**Background**

A regional purchasing body buys floor-cleaning machines by tender for its hospitals, schools and railway stations. Staff now walk behind scrubbers, and large halls take too long. It wants a compact ride-on floor scrubber that wets, scrubs and dries in one pass. The same machine must pass doors and turn in corridors.

**Goals**

- Scrub path of 700 mm; at least 3,000 m² an hour in theory.
- At least 80 L of clean water, and room to take back a whole fill.
- At least 50 kg on the floor while scrubbing, set from the seat.
- Three hours of work on one charge.
- Dry floor behind the machine, in bends too.
- Climb a 10% ramp fully laden, and hold there without power.

**Constraints**

- Turn round in a corridor 2.0 m wide; pass a clear opening of 1.0 m; length at most 1.7 m, for goods lifts.
- At most 550 kg with battery, without water and driver, for the tail lift.
- Driver up to 100 kg. Seat and floor each carry 1,000 N, the foot control 500 N, and the steering 32 N m at the driver's hands.
- 24 V. The body's stock of lead-acid traction batteries must fit: 240 Ah, steel tray 520 x 415 x 375 mm, lifting ears 25 mm higher, 211 kg.
- IP23; IEC 60335-2-72. The machine stops when the driver leaves the seat.
- Wet floors, detergent, daily hosing of the dirty-water side, knocks against walls and door frames.
- 400 machines a year. A middle-priced product: running cost and repair count as much as purchase.
- The maker has a general fabrication and machining shop with welding, painting and assembly. Regular suppliers do castings, forgings, plastic and rubber mouldings, extrusions, stampings, springs and electronics.

# The design

**Weights and what they ask**

I start with the load. Machine and battery are budgeted at 441 kg; with a 100 kg driver and 90 L of water that makes 631 kg. A 10% ramp pulls back with 631 x 9.81 x 0.0995 = 616 N, and rolling at 2% adds 124 N. So I need 740 N at the tyre on the ramp, and far less on the flat.

The 211 kg battery fixes the layout. It goes low in the middle, under the seat, with the driver's feet ahead of it.

**Three wheels, driven in front**

I weigh a driven rear axle against a motor wheel under the steering. A rear drive grips better uphill. But with a differential it cannot turn the machine when the front wheel stands at 90°, because the turning centre is then the middle of its own axle. At 70° of lock a U-turn takes about 1.99 m of the 2.0 m corridor. A front motor wheel drives at any angle. With a wheelbase of 790 mm and 90° of lock, the bumper sweeps 1,145 mm from the rear axle's middle and the squeegee at most 569 mm, so 1.71 m is enough.

The wheel is a bought 200 mm unit with a rubber tyre, 24 V and 600 W. It gives 38 N m rated and 150 N m peak; the ramp takes 740 N x 0.1 m = 74 N m, so ramps are short-time work. Its 8 N m spring brake acts through 20.8:1, which is 1,660 N at the tyre against 616 N.

**Scrubbing between the wheels**

One disc of 710 mm does not fit between the sweep of the steered wheel and the rear tyres. Two discs of 355 mm, 354 mm apart across the machine and staggered by 50 mm, scrub 709 mm and leave each other 2.5 mm of air. At 133 rpm the front wheel runs 5 km/h, which gives about 3,550 m² an hour.

The deck over them is a sand-cast A356 pan, 8 mm thick with 1.2° of draft. At 400 a year a die-casting tool would not pay. Four pads are faced in one set-up for gearmotors and brackets. Each brush has a bought 350 W right-angle gearmotor, 16 N m at 160 rpm, with the motor lying across the deck.

A single hinged arm would tilt the deck by 7° over its 40 mm of lift, so I use parallel links, 320 mm long. An actuator of 1,000 N works a lever 175 mm above the link pivot. The hanging deck, about 33 kg, loads it with 324 x 320 / 175 = 592 N. The actuator pushes through a spring of 25 N/mm, so the deck floats. With 100 N of preload and 15.3 mm of travel the spring gives 482 N, which is 264 N at the deck. With the deck's own weight that makes 60 kg. Worn bristles use up stroke: 50 kg holds until they have lost about 18 mm.

**Water out, water back**

Both tanks behind the battery would be simple to mould. But 90 kg of clean water behind the rear axle would take the front wheel's load from about 250 to 207 kg at the start of every shift. So the clean tank wraps round the battery's front and sides, with a hose between the feet of its two wings, and only the dirty tank stands behind the battery.

Both are rotomoulded in HDPE, 8 mm thick; the moulds suit this volume and these hollow shapes. Shrinkage scatters by about 1%, so the steel parts that span several tank inserts have slots. No screw pierces a wet wall: inserts sit in blind bosses, and the side bolts pass through moulded tunnels. Suction of 160 mbar puts 16 kPa on the dirty tank's flat front, so five beads 35 mm deep stiffen it.

The squeegee is 860 mm wide, 75 mm more than the scrub path on each side. It swings 25° each way behind the axle, rolls 2.4° for cross-falls and rides on two castors. Its arm holds it by two knobs in slots open to the rear, so a snagged squeegee pulls off.

**Steering by hand**

With 250 kg on a 70 mm tyre, turning at rest takes about 0.7 x 2,450 N x 0.07 / 4 = 30 N m. Steered directly that is some 200 N at the hand wheel's rim. A 12:48 chain brings it to about 50 N. A single spur pair would turn the wheel the wrong way; a chain does not. The hand wheel leans back by 10°, so a cardan joint leads to an upright lower shaft.

At 32 N m the 20 mm shafts see 28 MPa in torsion at their cross holes, and the chain pulls 32 / 0.0245 = 1,300 N. The kingpin is 40 mm, bored 20 mm for the motor's leads. A side force of 1.7 kN at the floor, 266 mm below the lower taper bearing, gives 77 MPa there, and about 120 MPa in the 4 mm weld at the pin's foot.

**The frame**

Two box rails of 50 x 40 x 3 mm carry everything. Taking 500 kg spread over the wheelbase, each sees 242 N m and 35 MPa. Plates, cheeks and lugs are laser-cut, folded and welded to them, because the laser needs no tools. Bearing seats are bored after welding, when the head has stopped moving. With a full dirty tank about 212 kg stands on each rear wheel; 106 mm from the cheek that makes 220 N m, or 59 MPa in the 40 x 4 mm axle tube.

**Current and cables**

The main motors are rated at 1,880 W in all, or 78 A; at full torque the two brush motors draw 19 A each, together 9 A more than their rating. Contactors, fuses, traction controller, the suction motor's speed control and the control board stand on a plate inside the column, behind the cowl. Key switch and stop button lie in series with the main contactor and the brake coil. Seat and pedal switches enable the traction controller without passing the processor. The loom drops through the column's foot and runs between the rails; edge trims and bushes guard it, and the brush motors and both actuators have slack and keyed plugs.

**Assembly and service**

The chassis is welded and coated, then takes the motor wheel, the deck built on a bench, the squeegee links and the rear wheels. Pedal, lower shaft and column follow, then the clean tank, battery, bulkhead, dirty tank, seat and squeegee. The footboard goes on last and comes off alone, which opens the cables and the nut that sets the chain's slack. Brushes snap off by hand.

**Check against the brief**

- Scrub path 709 mm, output 3,550 m²/h: met.
- Clean water: about 90 L to the filler's lip, met. Taking back a whole fill: missed by about 1 L, as the float shuts at 89 L. Before release the filler's lip must sit lower, so that a fill ends between 84 and 89 L, as about 4 L can stay below the hose splitter; its height is to be worked out.
- 50 kg on the brushes: met by calculation, up to 12 mm of wear. There the rubber bands round the deck reach the floor and begin to share the load, so the brushes must be changed by then. The driver is to set the load with the dashboard's keys, through the control board's software, which isn't shown here.
- Three hours: to be tested. At rated power 240 Ah / 78 A is 3.1 h to a flat battery; stopping at 80% discharge needs an average of 64 A or less. At 78 A that point comes after 192 / 78 = 2.5 h. On the flat the wheel motor needs only 124 N x 0.1 m = 12 N m, a third of its rating, or about 8 A; with the brushes at full torque that leaves the suction motor 64 - 38 - 8 = 18 A of its 24 A. On a plain contactor it would draw all 24 A, and 80% would be gone after 192 / 70 = 2.7 h; so a speed control feeds it, set for 18 A. Run time and drying at the lower speed are to be tested, with 50 kg kept on the brushes. Valve, coils and electronics aren't in that sum: their current must come off the 18 A, and the buyer must say over how many hours the 240 Ah are rated.
- Drying in bends: to be tested.
- Ramp: torque and brake suffice for a short climb; how long the motor bears twice its rated torque must be asked of its maker. Grip is to be tested. A full dirty tank lies behind the axle and lightens the driven wheel uphill. With the centre of mass at an estimated 0.6 m, the slope shifts a further 616 x 0.6 / 0.79 = 468 N back and leaves 207 x 9.81 - 468 = 1,563 N on the front tyre. Holding then needs a grip of 616 / 1,563 = 0.39, and climbing 740 / 1,563 = 0.47. Polyurethane may give less on a wet ramp, so the front tyre is of rubber, which grips better in the wet but wears sooner; it is to be tested there before release, and if it slips, more weight must come onto the front wheel. Brakes at the rear would hold the machine but not help it climb.
- Corridor 1.71 m, length about 1.52 m: met. Width is 860 mm straight and 0.90 m over both ends of the swing: met.
- Mass: budget 441 kg, and the pieces add up to an estimated 460 kg. Under 550 kg, to be weighed.
- Seat at 1,000 N: under 60 MPa in its plate; the plastic rim under its hinge is to be tested. Floor: 3 mm tread plate, to be tested.
- Pedal at 500 N on the pad's corner: about 130 MPa in its neck, below the yield of 235 MPa; its narrow pivot bush is to be tested. Steering at 32 N m: even four times the shafts' 28 MPa, at a hole's edge, is 112 of C45's 305 MPa; the chain pulls 1.3 of 17.8 kN; at full lock the stop lug takes 128 / 0.078 = 1,640 N, about 130 of 355 MPa: met.
- Battery: fits, with 1.5 mm of play ahead of it and 1 mm on each side; the stock's widest tray must be measured first.
- IP23 and IEC 60335-2-72: to be tested. The seat switch is in the enable circuit.
- Hosing and knocks: not shown. IP23 covers spray, not a jet, and the suction motor's cover has open slots to the rear, which need a baffle. Knocks on bumper, deck and squeegee are to be tested.
- Price and running cost: not costed.

The lower filler's lip and the baffle aren't in the model yet.

Some weak spots stay open. The battery leaves only to the rear, with dirty tank and bulkhead off, because the tank's wings lean in above it; the buyer must say if that suits its battery changes. The step up is 408 mm, over the steering head, and a wet shoe can slip there. Industrial trucks have first steps as high, and ribs cover the footboard's top and folded sides; their grip is to be tested. A lower tread would stand out past the bumper, but 100 mm of it would stay within the squeegee's width; whether to add one is a question for the buyer. At full swing the squeegee's rollers pass the rear tyres by 5 mm; if the tyres' bulge and the joints' play use that up, the swing must stop sooner. With the seat slid fully forward its plate opens to only 62°, so a label must say to slide it back first. The hose splitter hangs 27 mm above the clean tank's inner floor, so the last water, 27 mm over about 0.14 m² or 4 L, leaves only as a siphon, and stays once air has come up from the nozzles.

design.py (build123d, millimetres) builds the pieces and their assembly, and ends with product, the parts list, where each made piece names the folder of its shop programs. Its other words: bodies: what moves as one, the first standing still; joins: how the copies of a body hold; joints: a tree, each at 0 in the pose drawn; flexible: thin and springy; stops: copies that meet at the end of a range; loops: pins that close a linkage; couples: gears, screws, belts and cables; followers: pushed along until they touch; rolls: how it runs on the floor; springs: their two ends; cables: drawn only; order: each copy with the way it comes from, and how far; show: about six seconds of the product at work; along: threaded on before the wire is fixed; tube: a soft hose that may be pinched shut; slings: cloth or cord fast to two bodies; seat: steadied by a rider; in_place: wound, tied or threaded where it sits; carries: the load of its use; yearly: how many are made in a year; spec: the ratings, loads, sizes and flows of such a product; drives: what moves each axis; tools: tool points with their payload; unit: two parts of one bought reducer or screw. Part 1 of 7:

FILE: design.py
"""Ride-on scrubber-dryer with a front motor wheel, two disc brushes and a curved squeegee.

x runs to the driver's left, y to the rear and z up; the origin is on the floor under the steering axis.
"""
import functools
import math

from build123d import *


ADD, CUT, KEEP = Mode.ADD, Mode.SUBTRACT, Mode.INTERSECT
UP = (Align.CENTER, Align.CENTER, Align.MIN)
DOWN = (Align.CENTER, Align.CENTER, Align.MAX)
SIDES = (1, -1)  # left, right
CLEARANCE = {3: 3.4, 4: 4.5, 5: 5.5, 6: 6.6, 8: 9, 10: 11, 12: 13.5}  # ISO 273 holes
INSERT, INSERT_DEPTH = {5: 8, 6: 9, 8: 11}, 14  # holes for brass inserts, by thread; their knurls and barbs, 0.5 larger, are melted into the wall
PRESS, BEARING_FIT = 0.02, 0.008  # interference a side: of a press fit, and of a bearing's outer ring in its M7 seat
PITCH = {3: 0.5, 4: 0.7, 5: 0.8, 6: 1, 8: 1.25, 10: 1.5, 12: 1.75}  # ISO 261 coarse threads

# ---------------------------------------------------------------- solution tank
TANK_WALL = 8
TANK_FRONT, TANK_BASE, TANK_SILL = 84, 315, 261  # toe, underside on the nose plate, lowest edge
TANK_SIDE = [(319, 200), (331, 400, 2500), (327, 860, 2300), (226, 1300)]  # half width, z, radius
TANK_STERN = [(1134, 150), (1171, 385, 600), (1120, 640, 600), (1110, 1400)]  # y, z, radius
TANK_CORNER, TANK_REAR_CORNER = 42, 80
TANK_TOP = [(0, 775), (450, 795, 300), (620, 905, 300), (735, 1060, 400), (775, 1226, 48), (945, 1150, 220), (1260, 620)]  # y, z, radius
TANK_BOTTOM = [(1260, TANK_SILL), (391, TANK_SILL, 50), (341, TANK_BASE, 36), (0, TANK_BASE)]
WING_EDGE = [(1400, 514), (783, 514, 30), (822, 770, 900), (935, 990, 500), (1010, 1300), (1400, 1300)]  # ledge and overhang on which the recovery tank nests
HEEL_WALL, HEEL_CORNER, HEEL_LEAN = 187, 105, 1.5  # wall behind the driver's heels
WEDGE_HALF, WEDGE_FOOT, WEDGE_LEAN, WEDGE_WALL = 140, 158, 6.7, 7.7  # its middle stands forward at the foot
LEDGE_TOP, LEDGE_RISE = 411, 9  # ramp from the footboard up to that wall
BAY_HALF, BAY_FRONT, BAY_RIM, TUNNEL_TOP = 214, 262, 766, 372  # battery bay 520 x 415 x 385, open to the rear
BAY_SIDE = [(BAY_HALF, 100), (BAY_HALF, 950, 900), (168, 1320)]  # the wings lean in above the seat
WING_BEADS, WING_BEAD = (450, 585, 700), (30, 9, 28)  # stiffen the bay's sides against the water: heights; half mouth, half floor and depth
LEAD_X, LEAD_CHANNEL = 54, (30, 14, 18)  # two channels stiffen the bay's front wall and take the leads out of the battery's reach
CAP_AT, CAP_TILT, CAP_D, CAP_HOLE = (286, 838, 1049), 28, 122, 84
BAND_HEIGHTS, BAND_WIDTH, RELIEF, RELIEF_EDGE = (567, 631, 695), 33, 1.2, 3.5  # styling bands round the front corners
TANK_BOLTS, TANK_BOLT_Z, BOLT_SEAT, BOLT_DISH = (511, 979), 310, 314, (36, 25, 6)  # bolts low on the sides: y, z; x of the floor of their dishes, its diameter, the slope round it and the radius between
BOLT_TUNNEL, TANK_SPACER = 20, 14  # moulded right through each wing, with 3 of play all round the bolt's spacer
PORT_X, OUTLET_Y, BALANCE_Y, DRAIN_AT, PORT_HOLE, PORT_FLANGE = 250, 520, 640, (284, 960), 30, 3  # welded bosses in the underside
PORT_THREAD, PORT_PITCH, PORT_GAP, PORT_DEPTH = 20.955, 1.814, 2, 13  # ISO 7-1 R 1/2, sealed with tape and turned to its direction
VENT_AT, VENT_D = (-185, 830, 1130), 4  # lets the air out of the right wing, over the level of the filler
HINGE_SCREWS, HINGE_SCREW_Y = (-165, -115, 115, 165), 232
HINGE_SLOT = (13, CLEARANCE[8])  # in the hinge bracket, for the scatter of the tank's shrinkage
PANEL = [(338, 744, 14), (324, 660, 220), (350, 570, 14), (900, 570), (900, 752)]  # recess for the name label

# ---------------------------------------------------------------- recovery tank
RECOVERY_FRONT, RECOVERY_BASE, RECOVERY_TOP, RECOVERY_SLOPE = 800, 370, 1247, 5
TOWER_SIDE = [(BAY_HALF - 4, 300), (BAY_HALF - 4, 950, 900), (164, 1320)]
TOWER_BEADS, TOWER_BEAD = (455, 590, 690, 840, 950), (34, 8, 35)  # carry the suction across the front wall: heights; half mouth, half floor and depth
TOWER_PROFILE = [(RECOVERY_FRONT, RECOVERY_BASE, 24), (1146, RECOVERY_BASE, 24), (1170, 785, 1150), (1116, 1030, 900), (1050, RECOVERY_TOP - 250 * math.tan(math.radians(RECOVERY_SLOPE)), 26), (RECOVERY_FRONT, RECOVERY_TOP, 30)]
BEVEL_AT, BEVEL_TURN, BEVEL_LEAN = (179, 1000, 1200), 31, 16  # the tower's rear corners draw in toward its top
LID_X, LID_Y, LID_HOLE, SHOULDER_DEPTH = 64, 965, 100, 25
SHOULDER = [(152, -SHOULDER_DEPTH, 5), (260, -SHOULDER_DEPTH), (260, 60), (142, 60)]  # step along each upper edge, from the top down
CLAMP_AT = (98, 18)  # of the lid's two clamps, from its centre
FLANK_SIDE = [(330, 400), (324, 865, 740), (264, 1050, 290), (120, 1180)]
FLANK_STERN = [(1084, 300), (1140, 780, 1200), (1085, 1030, 900), (960, 1400)]
FLANK_EDGE, FLANK_ROOT = 12, 4
FLANK_FRONT, FLANK_SKEW = [(1400, 517), (787, 517, 30), (825, 770, 900), (921, 990, 300), (940, 1300), (1400, 1300)], 17  # follows the wing's edge
RIB_HALF, RIB_HEIGHT, RIB_SLOPE, RIBS = 336, 26, 36, [(605, 885, 1127), (671, 935, 1134), (734, 975, 1139)]  # z, where it starts, rear
POCKET_FRONT, POCKET_TOP = 960, 570  # for the suction motor
MOTOR_POCKET = [(-150, 300), (145, 300), (145, POCKET_TOP, 20), (-150, POCKET_TOP, 20)]
AIR_CHANNEL, AIR_FLOOR = (-100, -25), 1014  # for the hose from the lid
HOSE_CHANNEL, HOSE_FLOOR, HOSE_TOP = (16, 138), 1045, 1150  # for the suction and drain hoses
AIR_X, AIR_Y, INLET_X, INLET_Z, DUMP_X, DUMP_Z, ELBOW_HOLE = -62, 1040, 56, 1105, 106, 410, 38  # suction motor, dirty water inlet and drain
INLET_HOLE, INLET_FLANGE, INLET_REACH, INLET_DROP = 46, 4, 34, 56  # boss and push-in elbow of the inlet
STAY_X, STAY_Z, FOOT_X, FOOT_Y = 70, 761, 120, 890  # screws that hold the tank to the bulkhead and the battery plate
CRADLE_SCREWS, CRADLE_SCREW_Z, DUMP_CLIP_Z = (-126, 2), 420, 930
STAY_SLOT, FOOT_SLOT, CRADLE_SLOT = (16, 10), (12, 10), (9, CLEARANCE[6])  # for those screws, as the tank's shrinkage scatters
HOOK_AT, HOOK_NORMAL = (220, 1096, 980), (0.03, 0.97, 0.23)

# ---------------------------------------------------------------- column cowl
FLOOR_TOP = 408  # of the footboard
COLUMN_Y, CARDAN_Z, COLUMN_TILT = -160, 476, 10  # lower steering shaft, centre of its cardan joint, lean of the upper shaft
DASH_FRONT, DASH_LEDGE = -174, 474  # notch for the dashboard, ahead of and along the upper shaft
COWL_WALL, COWL_RELIEF = 5, 1.1
COWL_NOSE, COWL_BELLY, COWL_SWEEP, COWL_CROWN = -326, 650, 2200, 420  # foremost y and its height; radii up and across
COWL_FRONT = [(76, 360), (88, 665, 600), (154, 880, 420), (150, 1020, 150), (52, 1100, 110)]  # half width, z, radius
COWL_BACK = [(-183, FLOOR_TOP), (-210, 690, 350), (-146, 870, 210)]  # y, z, radius, up to the dashboard's notch
COWL_BEAD = [(-400, 500), (-292, 500), (-282, 700, 800), (-262, 900, 600), (-262, 1000, 300), (-228, 1150), (-400, 1150)]
SHIELD_ARC, CRESCENTS = (590, 175), [(702, 738, (98, 756)), (767, 803, (128, 844))]  # lowest z and radius of the shield's edge; lowest z of both edges, and the tip
WINDOW_HALF, WINDOW_FRONT, WINDOW_TOP = 62, -238, 1000  # opening for the post
COWL_SCREW, LIP_SCREW = (-212, 462), (70, 540)  # y, z at its foot; x and height along the shaft at the dashboard
COWL_SEAT, COWL_DISH, COWL_SPACER = 75, (19, 35, 1), 10  # x of the floor of the screws' dishes, and their sizes as on the tank

# ---------------------------------------------------------------- chassis
PLATE, LUG, SKIN = 5, 8, 3  # thicknesses of floors, of links and lugs, and of covers
NOSE_HALF, NOSE_FRONT, NOSE_REAR, NOSE_CORNER, NOSE_UNDER = 300, -315, 300, 155, TANK_BASE - PLATE
RAIL_X, RAIL_W, RAIL_H, RAIL_WALL, RAIL_FRONT, RAIL_REAR = 170, 40, 50, 3, -290, 1020
RAIL_TOP, CHEEK_X = TANK_BASE + RAIL_H, RAIL_X + RAIL_W / 2
BED_FRONT, CROSS_Y, CROSS_T, CHEEK_FOOT = 268, 690, 6, 92  # battery plate and the cross plate under it
BULKHEAD_T, SEAT_Z, SEAT_REAR = 6, 776, 790
SEAT_LEDGE, LEDGE_FRONT, LEDGE_ROOT, SEAT_PAD = (120, CHEEK_X), 735, 752, (40, 4)  # two tabs, folded forward from the bulkhead, lie 55 under the seat plate
TONGUE_HALF, TONGUE_FOOT, TONGUE_SCREWS = 103, 330, [(side * 92, 346) for side in SIDES]  # the bulkhead comes out, and the battery after it
AXLE_Y, REAR_WHEEL_D, REAR_WHEEL_W, REAR_WHEEL_X = 790, 250, 75, 267
AXLE_Z, AXLE_D, AXLE_WALL, AXLE_HALF, AXLE_PLUG, AXLE_SCREW_DEPTH = REAR_WHEEL_D / 2, 40, 4, 215, 50, 22
WHEEL_BEARINGS = (6, 53)  # 6205, from the wheel's inner face
SKIRT_FOOT, SKIRT_REAR, FOOTBOARD = 238, (54, 80), 3  # its rear edge slants from foot to top
SKIRT_X, DECKING = NOSE_HALF + SKIN, FLOOR_TOP - FOOTBOARD
POSTS, POST_LENGTH = (-240, -82, 45), 60  # stubs of tube under the footboard
SEAM, SEAM_GAP = (84, -99), 0.5  # the footboard comes off on its own; the column board, round column and pedal, stays
SKIRT_HOLE_AT, SKIRT_HOLE = (-125, 392), 6
BRIDGE_HALF, BRIDGE_FRONT, BRIDGE_REAR = 115, -250, -86  # stands over the lower steering shaft, and under the seam
BEAM_WINDOW, BEAM_NOTCH, TRIM = (36, 327, 128, 385, 14), (20, 384), 2  # ways of the cables through the cross beams
CLIPS_AT, CLIP_REACH, CLIP_RISE = [(-95, 260), (92, 200)], 12.5, 5.5  # hold the cables to the deck
BED_HALF, BATTERY_PLAY, BATTERY_STOP_H, BATTERY_GUIDE = BAY_HALF - 2.5, 1.5, 250, (350, 40)  # the stop reaches over the battery's centre of mass, and its sides guide the tray
TANK_LEDGE, TANK_LEDGE_Y = 60, (700, 880)  # carries each wing of the solution tank
COLUMN_BOLTS = [(side * 42, y) for side in SIDES for y in (-222, -160)]
LOOM_SLOT, LOOM_Y, SHAFT_HOLE = (100, 30), -195, 46
LEAD_D, LEAD_Z, LEAD_PITCH, CLEATS_Y, CLEAT_REACH = 9, 340, 10, (-68, 200), 20  # the battery's leads, and the cleats that hold them
SMALL_PLUG, MOTOR_PLUG, SOCKET = (12, 16, 34), (20, 27, 40), 10  # keyed screw plugs: thread, diameter and length
BUMPER_Z, BUMPER_H, BUMPER_DEPTH, BUMPER_END = 322, 62, 26, -4
HAT_Y, HAT_W, HAT_H, HAT_SCREWS = -15, 40, 108, [(y, z) for y in (-10, 10) for z in (-46, 46)]  # clamps at the bumper's ends
FLANGE_FRONT, FLANGE_FOOT, FLANGE_X = -148, 377, SKIRT_X + 2 * FOOTBOARD  # the footboard's folded sides
TREAD, SIDE_TREAD, TREAD_H, TREAD_PITCH, SIDE_TREAD_Z, SIDE_TREAD_PITCH = (24, 3), (14, 3), 1.5, 34, 388.5, 24

# ---------------------------------------------------------------- steering
TYRE_D, TYRE_W, PAD_Z, PAD_BOLT, WHEEL_RATIO = 200, 70, 222, 34, 20.8  # motor wheel and its top pad
LOCK, STOP_RADIUS, STOP_HEAD, STOP_FOOT = 90, 78, 16, 240
CHAIN_PITCH, CHAIN_ROLLER, CHAIN_WIDTH, CHAIN_PLATE, CHAIN_LINKS = 12.7, 8.51, 7.75, 11.8, 58  # ISO 606 08B-1
CHAIN_KNEE, SHOE_D, SHOE_H, SHOE_TRAVEL = (-41, -108), 40, 20, (3, 14)  # a shoe bends the second run in, and is set in a slot: back, and on as the chain wears
BIG_TEETH, SMALL_TEETH, SPROCKET_T, SPROCKET_Z = 48, 12, 6, PAD_Z + LUG
CHAIN_Z, SMALL_WIDTH, SMALL_LENGTH, SMALL_PIN = SPROCKET_Z + SPROCKET_T / 2, 7.2, 28, -15
KINGPIN_D, KINGPIN_BORE, KINGPIN_COLLAR, KINGPIN_TOP, KINGPIN_THREAD, KINGPIN_WELD = 40, 20, 52, 362, 15, 4
TAPER_D, TAPER_T, TAPER_SEATS, HEAD_D, HEAD_ENDS = 68, 19, (276, 330), 82, (247, 347)  # 32008 bearings in the steering head
SHAFT_D, GUIDE_D, GUIDE_ENDS, GUIDE_BEARING = 20, 56, (250, 345), (42, 12)  # 6004 bearings in the lower shaft's housing
CARDAN_D, CARDAN_HALF, CARDAN_SEAT, CARDAN_PIN, CROSS_PIN = 40, 41, 17, 29, 6  # DIN 808
HAND_WHEEL_D, RIM, RIM_HEIGHT, HUB_FOOT, SHAFT_END, KEY_HEIGHT = 320, 26, 646, 524, 590, 566  # heights along the upper shaft
SPOKES, KNOB_ANGLE, WHEEL_SCREW_DEPTH = (-37, 83, 203), -112, 18
KEY, KEY_LENGTH, KEYWAY, KEY_TOP = 6, 28, 3.5, 12.8  # DIN 6885 A 6 x 6 x 28 on 20 mm shafts

# ---------------------------------------------------------------- column
POST_HALF, POST_BACK, POST_TOP, POST_LIP, POST_FRONT = 57, 38, 518, -45, -235
PANEL_ENDS, PANEL_WINDOWS = (530, 968), [(708, 48), (853, 26)]  # plate for the electrics; height and size of its cable windows
DASH_T, DASH_HALF, DASH_REAR, DASH_SCREWS = 2, 143, -66, [(side * 40, -30) for side in SIDES]
SWITCH_HOLE, KEY_SWITCH_Y, LEVER_Y, SWITCH_HEIGHT = 22.3, -100, -142, 497
STOP_BUTTON_X, DISPLAY_AT, DISPLAY_SIZE, KEYS_AT = -100, (94, -120), (58, 28), (0, -120)  # the stop button faces the driver, clear of the wheel
DISPLAY_PLAY = 0.6  # in its window, before the powder coat; the bezel covers it
KEY_BOARD, KEY_POSTS = (96, 76), [(x, y) for x in (-43, 43) for y in (-33, 33)]
KEYS, KEY_HOLE, KEY_STANDOFF, KEY_GAP, LAMP_OFFSET, FILM_T = [(x, y) for y in (4, -20) for x in (-26, 0, 26)], 14, 5, 0.1, 12, 0.2  # the plungers, 5 high, end 0.1 under the film; a key takes 4 N
BOARD_T, STANDOFF, CONTROL_BOARD, CONTROL_Z, CONTROL_POSTS = 1.6, 10, (108, 92), 916, [(x, z) for x in (-49, 49) for z in (-41, 41)]
PLUG_PITCH, PLUG_NAMES = 7, ("coils", "pedal", "seat", "steering", "keys", "stop", "controller", "brake", "key", "lever", "valve", "squeegee", "deck", "supply")
PLUGS = {name: i * PLUG_PITCH - 45 for i, name in enumerate(PLUG_NAMES)}  # x
PLUG_ROW, KEY_PLUGS = -32, [(-30, 26), (26, 26)]  # first pins on the control board, and under the key board
CONTACTORS, CONTACTOR_Z, CONTACTOR_EAR = (-37, 0, 37), 578, 36  # brushes, main, and the suction motor's speed control, which is as wide
SENSOR_AT, SENSOR_EAR = (-40, 634), 19  # round the lead to the brush contactor
FUSE_Z, FUSE_EAR, CONTROLLER_Z, CONTROLLER_EARS = 664, 47, 786, [(x, z) for x in (-46, 46) for z in (-38, 38)]

# ---------------------------------------------------------------- pedal
PEDAL_X, PEDAL_Y, PEDAL_Z, PEDAL_SWING, PEDAL_SLOT = -215, -60, 345, 14, (14, -122)  # width and rear end of its slot
PEDAL_SPRING_Y, SENDER_Y, PEDAL_UNDER, PEDAL_TOP = -100, -130, 356, 458
PEDAL_SWITCH_Y, PEDAL_SWITCH_GAP = -12, 2  # it sees the tail of the released pedal, and then takes the controller's enable away
PEDAL_SPRING = {"wire": 1.6, "outer": 16, "active_coils": 7, "free_length": 55, "fitted_length": PEDAL_UNDER - TANK_BASE}

# ---------------------------------------------------------------- brush deck
DECK_Y, BRUSH_X, STAGGER, BRUSH_D, BRUSH_BACK, DECK_RAISED = 440, 177, 25, 355, 330, 40
SKEW, BRUSH_OFFSET = math.degrees(math.atan2(STAGGER, BRUSH_X)), math.hypot(STAGGER, BRUSH_X)
DECK_R, DECK_FOOT, DECK_TOP, DECK_WALL, DECK_PAD, DRAFT = 192, 90, 170, 8, 173, 1.2
MOTOR_BOLT, WORM_OFFSET, WORM_HEIGHT, NOZZLE_AT = 40, 42, 53, (-62, -32)
HUB_TOP, HUB_FLOOR, HUB_FLANGE, HUB_SPIGOT, HUB_GROOVE, DRIVE_PIN_R, SPINDLE_HOLE = 150, 112, 102, 60, 7, 46, 32
RUBBER, STRAP_T, BAND_Z, STRAP_Z, STRAP_SCREWS, STRAP_HOOK = 4, 1.5, (52, 133), (106, 134), (-22, 84), -86  # angles round the deck's end
APRON_Z, BAR_Z, APRON_SCREWS = (62, 112), (86, 112), (-156, -20, 20, 156)
LATCH_BASE, LATCH_SCREWS = 60, (-12, 12)

# ---------------------------------------------------------------- lifts
LINK_X, LINK_EYE, LINK_PIVOT, DECK_LINK, DECK_PIVOTS = 281, 14, 27, 320, (200, 282)
LEG_X, LEG_W, LEG_FOOT, BRACKET_W, BRACKET_BOLTS = LINK_X + 9, 56, 172, 50, (240, 264)
TUBE_AT, TUBE_D, TUBE_WALL, LEVER_X, LEVER_TIP, LEVER_SLOT = (170, 192), 30, 3, 220, (22, 375), (5, 88)  # the lower links, their tube and the lever are one weldment
BUSH_D, PIN_HOLE, RETRACTED, STROKE, FORK_END = 12, 10.2, 150, 40, 11
DECK_FLOAT, SQUEEGEE_FLOAT = 28, 20  # of the anchors on their springs: 60 kg on the brushes takes 15.3 and leaves the deck 23 to rise; the whole strokes take 18 and 11
ANCHOR_HEIGHT, COLLAR, DECK_LUG, SQUEEGEE_LUG = 60, 13.9, FORK_END + DECK_FLOAT, 22  # spring anchors; a lock nut with its washer; the nearer lug from the eye
SPRING_FLANGE, SPRING_SPIGOT, LUG_COAT = 4, 12, 0.08  # the deck spring's collar, and the powder coat of the lug that it meets
DECK_SPRING = {"wire": 4.5, "outer": 34, "active_coils": 6.5, "free_length": 76, "fitted_length": 72}
SQUEEGEE_SPRING = {"wire": 2.2, "outer": 22, "active_coils": 5, "free_length": 47, "fitted_length": 41}
TRAIL_X, TRAIL_PIVOT, TRAIL_LINK, TRAIL_PIVOTS, CRANK_TIP = 60, 716, 130, (76, 200), 305  # the squeegee's links; the lower two are tie rods, which set the blades' angle
YOKE_REAR, CLEVIS_FRONT, EAR_T, EAR_HALF, EAR_Z, SWING_Y, SWING, BOSS_D = 879, 882, 6, 25, (84, 160), 908, 25, 28  # at full swing the rollers pass outside the rear wheels, raised or lowered
ROLL_Z, ROLL_D, ROLL_BOSS_D, ROLL_BOSS, ROLL_FLANGE = 134, 20, 34, (840, 880.5), 1.5  # a pin along the machine lets the squeegee follow the floor's cross-fall
ROLL, ROLL_STOP_Z, ROLL_STOP_HOLE = 2.4, 104, 12.5  # a screw's head in a wider hole stops it

# ---------------------------------------------------------------- squeegee
SQUEEGEE_HALF, SQUEEGEE_RAISED, BODY_Z, BODY_PARTING = 430, 32, (66, 112), 94
REAR_ARC, FRONT_ARC, PORT_Y, PORT_D = (340, 820), (40, 1072), 1136, 30  # y of the centre, radius
BLADE_TOP, FRONT_BLADE_Z, FRONT_BLADE_T, FRONT_BAND_Z, FRONT_SCREWS = 130, (34, 88), 3, (68, 87), (-22.8, -14, -5, 5, 14, 22.8)  # angles
REAR_BAND_Z, REAR_BAND_ENDS, REAR_SCREW, REAR_HOOK = (80, 108), (0.4, 31.2), 30.4, 1.2
ARM_T, KNOB_AT, CASTOR_AT, CASTOR_D, CASTOR_Z = 6, (110, 1129), (170, 1055), 50, 61  # set so that the rear blade bends by 4 and the front one by 2
CHANNEL_DEPTH, KNOB_DEPTH, BLADE_SCREW_DEPTH = 20, 30, 13  # suction channel and tapped holes
ROLLER_AT, ROLLER_D, ROLLER_W, ROLLER_EAR = (390, 987), 80, 32, 10

# ---------------------------------------------------------------- seat and battery
SEAT_T, SEAT_HALF, SEAT_HINGE, SEAT_OPEN, HINGE_HALF = 4, 186, (228, 796), 87, 195
STAY_ENDS, STAY_PLANE, STUD_D, STUD_END = ((288, 785), (464, 796)), 203, 10, 6.5  # gas spring: y and z on the bracket and on the seat plate, and its x
STAY_L, STAY_STROKE, STAY_ROD, STAY_TUBE, STAY_BODY, STAY_PIN, STAY_EYE, STAY_T, STAY_END = 265, 100, 6, 15, 130, 6.1, 12, 6, 16  # 6/15 gas spring with eyes
SLIDE_X, SLIDE_BOLTS, SLIDE_Z, SLIDE_TRAVEL, CUSHION_Z = 140, (290, 560), 800, 80, 826
BACK_PLATE_Y, BACK_PLATE_TOP = 703, 1160
LEAD_HOLE, SEAT_LEAD_AT, FAN_LEAD_AT, VALVE_LEAD_AT = 20, (-60, 330), (-110, 990), (90, -150)  # holes for cables
LEAD_CLAMP_AT, LEAD_CLAMP_DROP = (-10, 350), 5  # holds the seat switch's lead under the plate
CUSHION = [(150, 140, 866, 867), (160, 176, 882, 884), (205, 200, 892, 896), (300, 206, 886, 903), (420, 206, 876, 911), (520, 202, 872, 914), (585, 192, 870, 896)]  # y, half width, top, bolster
BACKREST = [(850, 188, 514, 548, 595, 122), (935, 198, 513, 548, 615, 122), (1000, 197, 526, 562, 630, 114), (1070, 186, 561, 580, 645, 104), (1140, 166, 595, 600, 660, 95),
            (1185, 141, 616, 620, 668, 84), (1206, 110, 633, 635, 662, 62)]  # z, half width, y of bolster, panel and back, half width of the panel
PLEATS, SEAT_SEAM, SEAT_TRIM = (928, 980, 1032, 1083, 1133, 1172), 8, 14  # heights of the pleats; widths of the seams and of the edge trim
BATTERY, BATTERY_EAR, CELL_TOP, PLUG_AT = (415, 520, 375), 25, 360, (LEAD_X, 385)

# ---------------------------------------------------------------- water and air
HOSE_D, HOSE_BORE, HOSE_BEND, ELBOW_DROP, HOSE_Z = 24, 16, 50, 23, 222
THIN_HOSE, THIN_BORE, NOZZLE_TAIL, NOZZLE_BARB, TIE_Y = 12, 8, (6, 28), 9.4, -70  # the hoses to the brushes and their push-on tails; the tie on the feed hose
VALVE_Y, VALVE_Z, VALVE_ENDS, SHIELD_X, SHIELD_PATH = -235, 212, (-20, 200), (66, 192), [(-234, NOSE_UNDER), (-304, NOSE_UNDER), (-304, 240), (-259, 184)]
SHIELD_SCREWS, VALVE_SCREWS, SPLITTER_AT = [(x, -246) for x in (104, 134)], (88, 108), (-135, 120, 296)
LID_R, LID_TOP, LID_WALL, GASKET_T, GASKET_GAP, CUFF_RISE, CUFF_LENGTH = 72, 26, 3, 6, 4, 30, 40
WIDE_HOSE, WIDE_BORE, WIDE_TAIL, RIB_D, DUMP_Y, DUMP_TOP = 43, 38, 39.5, 47, 1076, 1085
SUCTION_BOW = (-130, 325, 225)  # x, and the heights of its two runs
HORN_X, HORN_Z, HORN_D, EXHAUST_Y, EXHAUST_FOOT = -48, 30, 40, 1154, 360  # the fan's outlet, from its axis and foot; a duct takes the wet air out of the motor's pocket
FAN_Z, FAN_D, BUFFER_R, BUFFER_H, CRADLE_X, CRADLE_REAR, COVER_SCREW_Z, FOAM_T = 490, 144, 58, 20, (-140, 16), 1125, 452, 10


# ---------------------------------------------------------------- sketching aids
def sin(degrees):
    return math.sin(math.radians(degrees))


def cos(degrees):
    return math.cos(math.radians(degrees))


def tan(degrees):
    return math.tan(math.radians(degrees))


def outline(corners, inset=0):
    """A face through corners (u, v) or (u, v, radius), with all its edges moved inward by inset."""
    points = [Vector(c[0], c[1]) for c in corners]
    turn = math.copysign(1, sum(a.cross(b).Z for a, b in zip(points, points[1:] + points[:1])))
    runs = []
    for i, corner in enumerate(corners):
        into, onward = (points[i] - points[i - 1]).normalized(), (points[(i + 1) % len(points)] - points[i]).normalized()
        bend = math.atan2(into.cross(onward).Z, into.dot(onward))
        inward = Vector(-into.Y - onward.Y, into.X + onward.X).normalized()
        tip = points[i] + inward * (turn * inset / math.cos(bend / 2))
        radius = (corner[2] if len(corner) > 2 else 0) and max(corner[2] - inset * math.copysign(1, bend * turn), 0)
        leg = radius * math.tan(abs(bend) / 2)
        crown = tip + inward * math.copysign(radius / math.cos(bend / 2) - radius, bend)
        runs.append((tip - into * leg, crown, tip + onward * leg) if radius else (tip,))
    edges = []
    for run, following in zip(runs, runs[1:] + runs[:1]):
        if len(run) == 3:
            edges.append(Edge.make_three_point_arc(*run))
        if (run[-1] - following[0]).length > 1e-6:
            edges.append(Edge.make_line(run[-1], following[0]))
    face = Face(Wire(edges))
    return face if face.normal_at().Z > 0 else -face


def both_sides(half):
    """The corners of a half outline, followed by their mirror image about u = 0."""
    return [*half, *[(-c[0], *c[1:]) for c in half[::-1] if c[0]]]


def prism(corners, plane, start, end, inset=0):
    """The outline extruded along the plane's normal from start to end."""
    with BuildPart(mode=Mode.PRIVATE) as bar:
        with BuildSketch(plane.offset(start)):
            add(outline(corners, inset))
        extrude(amount=end - start)
    return bar.part


def creases(part, least=3):
    """The edges at which two faces meet at an angle."""
    owners = {}
    for face in part.faces():
        for edge in face.edges():
            owners.setdefault(edge, []).append(face)
    return [edge for edge, faces in owners.items() if len(faces) == 2 and faces[0].normal_at(edge @ 0.5).get_angle(faces[1].normal_at(edge @ 0.5)) > least]


def softened(part, radius):
    """The part with all its creases rounded."""
    return part.fillet(radius, creases(part))


def facing(point, normal):
    """The place of a screw, or of a hole, in a face that looks along normal."""
    return Location(Plane(point, z_dir=normal))


def sink(holes):
    """Cuts holes, each a place, a diameter and a depth, into the piece that is being built."""
    add([at * Solid.make_cylinder(d / 2, depth, Plane.XY.offset(-depth)) for at, d, depth in holes], mode=CUT)


def pierce(d, points):
    """Cuts round holes into the sketch that is being built."""
    with Locations(*points):
        Circle(d / 2, mode=CUT)


def rectangle(u0, v0, u1, v1, radius=0):
    return [(u0, v0, radius), (u1, v0, radius), (u1, v1, radius), (u0, v1, radius)]


def folded(path, thickness):
    """The section of a bent sheet whose metal lies to the left of path; bends have the radius of a corner, or of one thickness, inside."""
    points, near, far = [Vector(p[0], p[1]) for p in path], [], []
    runs = [(b - a).normalized() for a, b in zip(points, points[1:])]
    for corner, point, into, onward in zip(path, points, runs[:1] + runs, runs + runs[-1:]):
        bend = math.atan2(into.cross(onward).Z, into.dot(onward))
        other = point + Vector(-into.Y - onward.Y, into.X + onward.X).normalized() * (thickness / math.cos(bend / 2))
        inside = corner[2] if len(corner) > 2 else thickness
        radii = (0, 0) if abs(bend) < 1e-6 else (inside + thickness, inside) if bend > 0 else (inside, inside + thickness)
        near.append((point.X, point.Y, radii[0]))
        far.append((other.X, other.Y, radii[1]))
    return near + far[::-1]


def spun(corners, arc=360):
    """The outline (r, z) turned about the z axis, from the x axis on."""
    with BuildPart(mode=Mode.PRIVATE) as turning:
        with BuildSketch(Plane.XZ):
            add(outline(corners))
        revolve(axis=Axis.Z, revolution_arc=arc)
    return turning.part


def rolled(radius, thickness, heights, start, end):
    """A strip rolled about the z axis, between two angles."""
    return spun(rectangle(radius, heights[0], radius + thickness, heights[1]), end - start).rotate(Axis.Z, start)


def radial(radius, angle, z):
    """The place on a rolled strip at that angle, looking outward."""
    return facing((radius * cos(angle), radius * sin(angle), z), (cos(angle), sin(angle), 0))


def rod(d, start, end):
    """A cylinder between two points."""
    return Solid.make_cylinder(d / 2, (Vector(end) - Vector(start)).length, Plane(start, z_dir=Vector(end) - Vector(start)))


def block(x, y, z, radius=0):
    """A box between pairs of coordinates, with rounded edges."""
    box = Solid.make_box(x[1] - x[0], y[1] - y[0], z[1] - z[0], Plane((x[0], y[0], z[0])))
    return box.fillet(radius, box.edges()) if radius else box


def hexagon(across, start, end):
    return prism([(across / 2 / cos(30) * cos(a), across / 2 / cos(30) * sin(a)) for a in range(0, 360, 60)], Plane.XY, start, end)


def piped(path, d, bore):
    """A hose along a path."""
    with BuildPart(mode=Mode.PRIVATE) as hose:
        with BuildSketch(Plane(path @ 0, z_dir=path % 0)):
            Circle(d / 2)
            Circle(bore / 2, mode=CUT)
        sweep(path=path)
    return hose.part


def bent(points, radius):
    """A path through points, with rounded corners."""
    with BuildLine(mode=Mode.PRIVATE) as line:
        FilletPolyline(*points, radius=radius)
    return line.wire()


def middle(pair):
    return sum(pair) / 2


def socket(plug):
    """The threaded stub on a bought unit that takes this plug."""
    return rod(plug[0], (0, 0, -3), (0, 0, SOCKET))


def socket_thread(plug, at):
    return thread(True, plug[0], (at * Pos(0, 0, 1)).position, (at * Pos(0, 0, SOCKET)).position, 1)


def thread(male, d, start, end, pitch=None):
    return {"male": male, "d": d, "pitch": pitch or PITCH[d], "from": list(start), "to": list(end)}


# ---------------------------------------------------------------- solution tank
CAP_SEAT = Plane(CAP_AT, x_dir=(cos(CAP_TILT), 0, -sin(CAP_TILT)), z_dir=(sin(CAP_TILT), 0, cos(CAP_TILT)))
LID_SEAT = Plane((LID_X, LID_Y, RECOVERY_TOP - (LID_Y - RECOVERY_FRONT) * tan(RECOVERY_SLOPE))).rotated((-RECOVERY_SLOPE, 0, 0))
COLUMN = Plane((0, COLUMN_Y, CARDAN_Z)).rotated((-COLUMN_TILT, 0, 0))
RAMP = Plane((0, TANK_FRONT, LEDGE_TOP)).rotated((LEDGE_RISE, 0, 0))
ACTUATOR_SOCKET, COIL_SOCKET, MOTOR_SOCKET, FAN_SOCKET = [facing(at, (1, 0, 0)) for at in ((20, 29, -5), (17, 0, 23), (50, 0, 156), (30, 0, -84))]  # on the bought units


def blend(part, radius, inset):
    """Rounds the outside edges of a moulding's skin, or of the hollow that lies inset under it."""
    return softened(part, radius - inset) if radius - inset > 1 else part


def relief(wall, room, depth, inset, edge):
    """A shallow recess in a curved wall, or a raised field if depth is negative, as a solid with sloping sides; wall and room give a solid for any inset."""
    floor, mouth = [Shell((wall(inset + down).shell() & room(inward)).faces()) for down, inward in ((depth, edge / 2), (-depth / 2, -edge))]
    rims = [Wire([line for line in patch.edges() if sum(line in face.edges() for face in patch.faces()) == 1]) for patch in (floor, mouth)]
    return Solid(Shell([*floor.faces(), *mouth.faces(), *Shell.make_loft(rims, ruled=True).faces()])).fix()


def paired(part):
    return [part, part.mirror(Plane.YZ)]


def bead(wall, at, sizes, mouth_radius):
    """The corners (across, along) of a groove in a moulding's wall; it goes in toward greater across unless its depth is negative."""
    mouth, floor, depth = sizes
    return [(wall, at - mouth, mouth_radius), (wall + depth, at - floor, 10), (wall + depth, at + floor, 10), (wall, at + mouth, mouth_radius)]


def dish(sizes, depth, inset):
    """A round recess over its floor at z = 0, to take from a moulding's skin or from the hollow at inset."""
    floor, slope = sizes[0] / 2 + inset * tan(45 - sizes[1] / 2), tan(sizes[1])
    return spun([(0, -inset), (floor, -inset, sizes[2] + inset), (floor + (depth + inset) * slope, depth), (0, depth)])


def insert_pin(d, inset):
    """The round-nosed pin over which the wall closes to a blind boss for an insert, in a face at z = 0"""
    radius = INSERT[d] / 2 + 1.02 * inset  # a pin gathers a little more melt than a wall
    with BuildPart(mode=Mode.PRIVATE) as pin:
        with BuildSketch(Plane.XZ):
            with BuildLine():
                Polyline((radius, -INSERT_DEPTH), (radius, 2), (0, 2), (0, -INSERT_DEPTH - radius))
                RadiusArc((radius, -INSERT_DEPTH), (0, -INSERT_DEPTH - radius), radius)
            make_face()
        revolve(axis=Axis.Z)
    return pin.part


def solution_barrel(inset):
    """The upright walls of the body: crowned sides, a flat toe with rounded corners and a rounded stern."""
    barrel = prism(both_sides(TANK_SIDE), Plane.XZ, -1300, 0, inset) & prism([(TANK_FRONT, 150), *TANK_STERN, (TANK_FRONT, 1400)], Plane.YZ, -400, 400, inset)
    upright = [e for e in barrel.edges() if abs((e % 0.5).Z) > 0.8 and e.center().Y > 600]
    barrel = barrel.fillet(TANK_REAR_CORNER - inset, upright)
    return barrel.fillet(TANK_CORNER - inset, [e for e in barrel.edges() if abs((e % 0.5).Z) > 0.8 and e.center().Y < 100])


def foot_room(inset):
    """The space over the ledge, in front of the wall behind the driver's heels."""
    wall = Plane((0, HEEL_WALL, LEDGE_TOP)).rotated((-HEEL_LEAN, 0, 0))
    room = prism(both_sides([(420, -300), (420, 420), (380, 420), (305, 0, HEEL_CORNER)]), wall, -150, 700, -inset)
    room = room.split(RAMP.offset(-inset), Keep.TOP)
    return room.fillet(16 + inset, [e for e in room.faces().sort_by(Axis.Z)[0].edges() if abs(e.center().X) < 370 and e.center().Y > 120])


@functools.cache
def solution_skin(inset):
    """The outside of the solution tank, or its hollow at inset."""
    barrel, room = solution_barrel(inset), foot_room(inset)
    tank = barrel & prism([*TANK_TOP, *TANK_BOTTOM], Plane.YZ, -400, 400, inset)
    tank = tank.fillet(36 - inset, [e for e in creases(tank) if e.center().Z > 400])
    tank = blend(tank, 16, inset)
    tank = blend(tank - room, 14, inset)
    tank = blend(tank - prism(WING_EDGE, Plane.YZ, -400, 400, -inset), 13.8, inset)
    with BuildPart() as cheek:  # carries the fill cap
        with BuildSketch(Plane(CAP_SEAT.origin, x_dir=-CAP_SEAT.x_dir, z_dir=CAP_SEAT.z_dir).offset(-100)):
            Circle(CAP_D / 2 + 4 - inset)
        extrude(amount=130 - inset)
        fillet(cheek.edges().filter_by(GeomType.CIRCLE).sort_by(Axis.Z)[-1], 24 - inset)
    tank = softened(tank + cheek.part, 34 + inset)
    channels = [(x, y, radius) for side in (-1, 1) for y, x, radius in bead(BAY_FRONT, side * LEAD_X, (*LEAD_CHANNEL[:2], -LEAD_CHANNEL[2]), 18)]
    front = prism([(-400, -200), (-400, BAY_FRONT), *channels, (400, BAY_FRONT), (400, -200)], Plane.XY, TUNNEL_TOP + inset, BAY_RIM - inset, inset)
    front = front.fillet(12 - inset, [e for e in creases(front) if e.center().Y > 200 and abs(e.center().X) < 390])
    bay = prism(both_sides([BAY_SIDE[0], *[corner for z in WING_BEADS for corner in bead(BAY_HALF, z, WING_BEAD, 20)], *BAY_SIDE[1:]]), Plane.XZ, -1400, 100, -inset) - front
    bay = bay.fillet(8 + inset, [e for e in creases(bay) if -90 < e.center().Y < 300 and 300 < e.center().Z < 800])
    tank = blend(tank - bay, 12.8, inset)
    reach = CAP_D / 2 + 8
    scoop = prism([(-reach, -reach - 14, reach), (200, -reach - 14), (200, 300), (-reach, 300)], CAP_SEAT, -inset, 300, -inset)
    scoop = scoop.fillet(6 + inset, [e for e in scoop.faces().sort_by(Axis(CAP_SEAT.location))[0].edges() if max(CAP_SEAT.to_local_coords(e.center())) < 190])
    tank = blend(tank - scoop, 11, inset)
    lean = Plane((0, WEDGE_FOOT, LEDGE_TOP)).rotated((-WEDGE_LEAN, 0, 0))
    before_wedge = prism(both_sides([(300, -200), (300, 92), (WEDGE_HALF, 0, 24)]), lean, -100, 400, -inset * WEDGE_WALL / TANK_WALL).split(RAMP.offset(-inset - 1), Keep.TOP)
    before_wedge = before_wedge.fillet(15 + inset, [e for e in before_wedge.faces().sort_by(Axis.Z)[0].edges() if abs(e.center().X) < 290 and e.center().Y > 100])
    tank += prism([(120, 400), (225, 400), (225, 745), (120, 745)], Plane.YZ, -205, 205) - before_wedge
    edge = RELIEF_EDGE + inset / 2
    reliefs = [relief(foot_room, lambda i: prism(rectangle(232, 150, 400, 300), Plane.XY, z + i, z + BAND_WIDTH - i, i), RELIEF, inset, edge) for z in BAND_HEIGHTS]
    reliefs.append(relief(solution_barrel, lambda i: prism(PANEL, Plane.YZ, 305, 400, i), RELIEF, inset, edge))
    tank -= [half for recess in reliefs for half in paired(recess)]
    tunnel = dish(BOLT_DISH, 22, inset) + rod(BOLT_TUNNEL + 2 * inset, (0, 0, 1), (0, 0, BAY_HALF - BOLT_SEAT - 1))
    if inset:  # the melt fills the corner under the dish
        tunnel = tunnel.fillet(inset / 5, [e for e in creases(tunnel) if -2 * inset < e.arc_center.Z < 0])
    tank -= [at * tunnel for at in BOLT_AXES]
    return tank - [at * insert_pin(8, inset) for at in HINGE_INSERTS]


BOLT_AXES = [facing((side * BOLT_SEAT, y, TANK_BOLT_Z), (side, 0, 0)) for side in SIDES for y in TANK_BOLTS]
PORTS = [facing((x, y, TANK_SILL), (0, 0, -1)) for x, y in ((PORT_X, OUTLET_Y), (PORT_X, BALANCE_Y), (-PORT_X, BALANCE_Y), DRAIN_AT)]
HINGE_INSERTS = [Pos(x, HINGE_SCREW_Y, BAY_RIM) for x in HINGE_SCREWS]
SOLUTION_HOLES = [(CAP_SEAT.location, CAP_HOLE, 12), *[(at, PORT_HOLE, 14) for at in PORTS], (facing(VENT_AT, (1, 0, 0)), VENT_D, 22)]


def make_solution_tank():
    with BuildPart() as tank:
        add(solution_skin(0))
        add(solution_skin(TANK_WALL), mode=CUT)
        sink(SOLUTION_HOLES)
    return tank.part


# ---------------------------------------------------------------- recovery tank
def rear_recess(corners, floor, inset):
    """A recess in the back of the recovery tank, forward to y = floor."""
    recess = prism(corners, Plane.XZ, -1300, inset - floor, -inset)
    return recess.fillet(10 + inset, recess.faces().sort_by(Axis.Y)[0].edges())


@functools.cache
def recovery_skin(inset):
    """The outside of the recovery tank, or its hollow at inset."""
    beads = [corner for z in TOWER_BEADS for corner in bead(RECOVERY_FRONT, z, TOWER_BEAD, 24)]
    tower = prism(both_sides(TOWER_SIDE), Plane.XZ, -1300, -700, inset) & prism([*TOWER_PROFILE, *beads[::-1]], Plane.YZ, -300, 300, inset)
    for side in SIDES:
        bevel = Plane((side * BEVEL_AT[0], *BEVEL_AT[1:]), z_dir=(side * cos(BEVEL_TURN), sin(BEVEL_TURN), tan(BEVEL_LEAN)))
        tower = tower.split(bevel.offset(-inset), Keep.BOTTOM)
    tower = blend(tower, 20, inset)
    along_top = Plane((0, LID_Y, LID_SEAT.origin.Z), x_dir=(1, 0, 0), z_dir=-LID_SEAT.y_dir)
    tower = blend(tower - paired(prism(SHOULDER, along_top, -300, 300, -inset)), 11, inset)
    flanks = prism(both_sides(FLANK_SIDE), Plane.XZ, -1300, -700, inset) & prism([(700, 300), *FLANK_STERN, (700, 1400)], Plane.YZ, -400, 400, inset)
    flanks = flanks.fillet(70 - inset, [e for e in creases(flanks) if e.center().Y > 950 and e.center().Z > 420])
    front = prism(FLANK_FRONT, Plane.YZ, -100, 500, inset).rotate(Axis((328, 787, 0), (0, 0, 1)), -FLANK_SKEW)
    flank = flanks.split(Plane.YZ.offset(140), Keep.TOP) & front
    flank = flank.fillet(FLANK_EDGE - inset, [e for e in creases(flank) if e.center().X > 141])
    tank = softened(tower + paired(flank), FLANK_ROOT + inset)
    tank = blend(tank - rear_recess(MOTOR_POCKET, POCKET_FRONT, inset), 14, inset)
    tank = blend(tank - rear_recess([(x, z) for x, z in zip(AIR_CHANNEL + AIR_CHANNEL[::-1], (450, 450, 1400, 1400))], AIR_FLOOR, inset), 12, inset)
    tank = blend(tank - rear_recess([(x, z, 20) for x, z in zip(HOSE_CHANNEL + HOSE_CHANNEL[::-1], (450, 450, HOSE_TOP, HOSE_TOP))], HOSE_FLOOR, inset), 12, inset)
    crest = RIB_HEIGHT / 2 - inset * tan(RIB_SLOPE / 2)
    for z, start, rear in RIBS:
        with BuildPart() as rib:
            for height, back in ((-crest - 14 / tan(RIB_SLOPE), 14), (-crest, 0), (crest, 0), (crest + 14 / tan(RIB_SLOPE), 14)):
                with BuildSketch(Plane.XY.offset(z + height)):
                    add(outline([(RIB_HALF - 14, start - 50, 25), (RIB_HALF, rear + 14, 66), (160, rear - 34, 25), (160, start - 50, 25)], inset + back))
            loft(ruled=True)
        tank += paired(rib.part)
    return tank - [at * insert_pin(d, inset) for d, places in RECOVERY_INSERTS.items() for at in places]


BACKWARD, FORWARD, UPWARD, DOWNWARD = (0, 1, 0), (0, -1, 0), (0, 0, 1), (0, 0, -1)
LOOK_BACK = Plane((0, 0, 0), x_dir=(-1, 0, 0), z_dir=BACKWARD).location  # z to the rear, y up
STAY_INSERTS = [facing((side * STAY_X, RECOVERY_FRONT, STAY_Z), FORWARD) for side in SIDES]
FOOT_INSERTS = [facing((side * FOOT_X, FOOT_Y, RECOVERY_BASE), DOWNWARD) for side in SIDES]
CRADLE_INSERTS = [facing((x, POCKET_FRONT, CRADLE_SCREW_Z), BACKWARD) for x in CRADLE_SCREWS]
CLAMP_INSERTS = [LID_SEAT.location * Pos(*CLAMP_AT, -SHOULDER_DEPTH), LID_SEAT.location * Rot(0, 0, 180) * Pos(*CLAMP_AT)]
HOOK_INSERTS = [Plane(HOOK_AT, x_dir=Vector(UPWARD).cross(Vector(HOOK_NORMAL)), z_dir=HOOK_NORMAL).location, Pos(DUMP_X, HOSE_FLOOR, DUMP_CLIP_Z) * LOOK_BACK]
INLET, DUMP = Pos(INLET_X, HOSE_FLOOR, INLET_Z) * LOOK_BACK, facing((DUMP_X, POCKET_FRONT, DUMP_Z), BACKWARD)
RECOVERY_INSERTS = {8: STAY_INSERTS + FOOT_INSERTS, 6: CRADLE_INSERTS, 5: CLAMP_INSERTS + HOOK_INSERTS}  # by thread
RECOVERY_HOLES = [(LID_SEAT.location, LID_HOLE, 12), (INLET, INLET_HOLE, 12), (DUMP, ELBOW_HOLE, 12)]


def make_recovery_tank():
    with BuildPart() as tank:
        add(recovery_skin(0))
        add(recovery_skin(TANK_WALL), mode=CUT)
        sink(RECOVERY_HOLES)
    return tank.part


# ---------------------------------------------------------------- column cowl
def on_column(across, along):
    """y and z of a point that lies behind and along the upper shaft."""
    point = COLUMN.from_local_coords((0, across, along))
    return point.Y, point.Z


def cowl_body(inset):
    with BuildPart() as crown:
        centre = Vector(0, COWL_NOSE + COWL_SWEEP, COWL_BELLY)
        with BuildSketch(Plane(centre).rotated((25, 0, 0))):
            with Locations((0, COWL_CROWN - COWL_SWEEP)):
                Circle(COWL_CROWN - inset, mode=ADD)
        revolve(axis=Axis(centre, (-1, 0, 0)), revolution_arc=50)
    body = prism(both_sides(COWL_FRONT), Plane.XZ, 100, 400, inset) & crown.part
    return body.fillet(30 - inset, [e for e in creases(body) if e.center().Y < -200 and e.center().Z > 390])


def above_arc(z, radius, inset):
    """The room over an arc across the cowl's front, which is lowest at z."""
    return prism([(-radius, 1300), (-radius, z, radius), (radius, z, radius), (radius, 1300)], Plane.XZ, 230, 400, inset)


def crescent(low, high, tip, inset):
    lower, upper = [above_arc(z, (tip[0] ** 2 + (tip[1] - z) ** 2) / (2 * (tip[1] - z)), way * inset) for z, way in ((low, 1), (high, -1))]
    return lower - upper


@functools.cache
def cowl_skin(inset):
    """The outside of the cowl, or its hollow at inset: a crowned shield with two crescents stands a little proud of the body."""
    notch = [on_column(-70, DASH_LEDGE), (*on_column(DASH_FRONT, DASH_LEDGE), 2), on_column(DASH_FRONT, 680)]
    cowl = cowl_body(inset) & prism([(-400, FLOOR_TOP), *COWL_BACK, *notch, (-400, notch[-1][1])], Plane.YZ, -200, 200, inset)
    if inset:
        cowl = softened(cowl, 1.4)
    else:
        cowl = cowl.fillet(COWL_WALL, [e for e in creases(cowl) if abs(e.center().X) > 1 and FLOOR_TOP + 1 < e.center().Z < 950 and e.center().Y > -240])
    cowl += relief(cowl_body, lambda i: prism(COWL_BEAD, Plane.YZ, -200, 200, i) & above_arc(*SHIELD_ARC, i), -COWL_RELIEF, inset, RELIEF_EDGE)
    cowl += [relief(cowl_body, lambda i: crescent(*sizes, i), -COWL_RELIEF, inset - COWL_RELIEF, RELIEF_EDGE) for sizes in CRESCENTS]
    return cowl - [at * dish(COWL_DISH, 8, inset) for at in COWL_SCREWS]


COWL_SCREWS = [facing((side * COWL_SEAT, *COWL_SCREW), (side, 0, 0)) for side in SIDES]
LIP_INSERTS = [COLUMN.location * facing((side * LIP_SCREW[0], DASH_FRONT, LIP_SCREW[1]), (0, 1, 0)) for side in SIDES]
COWL_HOLES = [*[(at, COWL_SPACER + 1, 10) for at in COWL_SCREWS], *[(at, INSERT[5], INSERT_DEPTH) for at in LIP_INSERTS]]

def make_cowl():
    with BuildPart() as cowl:
        add(cowl_skin(0))
        add(cowl_skin(COWL_WALL), mode=CUT)
        add(prism(both_sides([(WINDOW_HALF, 380), (WINDOW_HALF, WINDOW_TOP)]), Plane.XZ, 100, -WINDOW_FRONT), mode=CUT)
        sink(COWL_HOLES)
    return cowl.part


# ---------------------------------------------------------------- chassis: one weldment
FLOOR_SCREWS = [(side * RAIL_X, y) for side in SIDES for y in POSTS]
LOOM_WINDOW = rectangle(-LOOM_SLOT[0] / 2, LOOM_Y - LOOM_SLOT[1] / 2, LOOM_SLOT[0] / 2, LOOM_Y + LOOM_SLOT[1] / 2, 6)


def box_section(width, height):
    with BuildSketch(mode=Mode.PRIVATE) as section:
        RectangleRounded(width, height, RAIL_WALL + 2)
        RectangleRounded(width - 2 * RAIL_WALL, height - 2 * RAIL_WALL, 2, mode=CUT)
    return section.sketch


def loom_opening(shaft_hole):
    """Cuts the way of the steering shaft and of the loom into the sketch that is being built."""
    pierce(shaft_hole, [(0, COLUMN_Y)])
    add(outline(LOOM_WINDOW), mode=CUT)


def make_nose_plate():
    with BuildPart() as plate:
        with BuildSketch():
            add(outline(both_sides([(NOSE_HALF, NOSE_FRONT, NOSE_CORNER), (NOSE_HALF, NOSE_REAR, 10)])))
            pierce(HEAD_D + 0.4, [(0, 0)])
            pierce(GUIDE_D + 0.4, [(0, COLUMN_Y)])
            pierce(12, [(0, STOP_RADIUS), (PEDAL_X, SENDER_Y), (PEDAL_X, PEDAL_SWITCH_Y)])  # M12 x 1 for the steering switch and the pedal's sender and switch
            pierce(5, [(PEDAL_X, PEDAL_SPRING_Y), SPLITTER_AT[:2], *SHIELD_SCREWS, *[(x + CLIP_REACH, y) for x, y in CLIPS_AT], *[(LEAD_X + CLEAT_REACH, y) for y in CLEATS_Y]])
            pierce(LEAD_HOLE, [VALVE_LEAD_AT, (-VALVE_LEAD_AT[0], VALVE_LEAD_AT[1])])
            with Locations(shoe_place() * Pos((SHOE_TRAVEL[1] - SHOE_TRAVEL[0]) / 2, 0)):
                SlotCenterToCenter(sum(SHOE_TRAVEL), CLEARANCE[10], mode=CUT)
            add(outline(rectangle(LEVER_X - 7, LEVER_SLOT[0], LEVER_X + 7, LEVER_SLOT[1], 4)), mode=CUT)
        extrude(amount=PLATE)
    return plate.part


def make_rail():
    with BuildPart() as rail:
        with BuildSketch(Plane.XZ):
            add(box_section(RAIL_W, RAIL_H))
        extrude(amount=RAIL_FRONT - RAIL_REAR)
    return rail.part


def make_floor_post():
    height = DECKING - RAIL_TOP
    with BuildPart() as post:
        with BuildSketch(Plane.XZ):
            add(box_section(RAIL_W, height))
        extrude(amount=POST_LENGTH / 2, both=True)
        sink([(Pos(0, 0, height / 2), CLEARANCE[6], 8)])
    return post.part


def make_battery_plate():
    with BuildPart() as plate:
        with BuildSketch():
            add(outline(rectangle(-BED_HALF, BED_FRONT, BED_HALF, RAIL_REAR, 8)))
            with Locations(*[(side * FOOT_X, FOOT_Y) for side in SIDES]):
                SlotOverall(*FOOT_SLOT, mode=CUT)
            pierce(LEAD_HOLE, [FAN_LEAD_AT])
            add(outline(rectangle(-TONGUE_HALF - 1, RECOVERY_FRONT - BULKHEAD_T - 0.2, TONGUE_HALF + 1, RECOVERY_FRONT + 0.6)), mode=CUT)
            add(outline(rectangle(-110, BED_FRONT + 84, 110, CROSS_Y - 50, 30)), mode=CUT)
        extrude(amount=PLATE)
    return plate.part


def make_cheek():
    front, rear, foot = TANK_BOLTS[0] - 40, AXLE_Y + 100, TANK_BOLT_Z - 20
    with BuildPart() as cheek:
        with BuildSketch(Plane.YZ):
            add(outline([(front, RAIL_TOP), (front, foot, 12), (CROSS_Y, foot, 16), (CROSS_Y, CHEEK_FOOT, 6), (AXLE_Y + 45, CHEEK_FOOT, 30), (rear, 175, 30), (rear, foot, 16), (RAIL_REAR, foot, 12), (RAIL_REAR, RAIL_TOP)]))
            pierce(AXLE_D + 0.4, [(AXLE_Y, AXLE_Z)])
            pierce(8, [(y, TANK_BOLT_Z) for y in TANK_BOLTS])
            pierce(20, [(y, TRAIL_PIVOTS[1]) for y in (TRAIL_PIVOT, TRAIL_PIVOT + TRAIL_LINK)])  # for a key to the squeegee's links
        extrude(amount=LUG / 2, both=True)
    return cheek.part


def make_cross_plate():
    with BuildPart() as plate:
        with BuildSketch(Plane.XZ):
            add(outline(rectangle(-CHEEK_X, CHEEK_FOOT, CHEEK_X, TANK_BASE)))
        extrude(amount=-CROSS_T)
    return plate.part
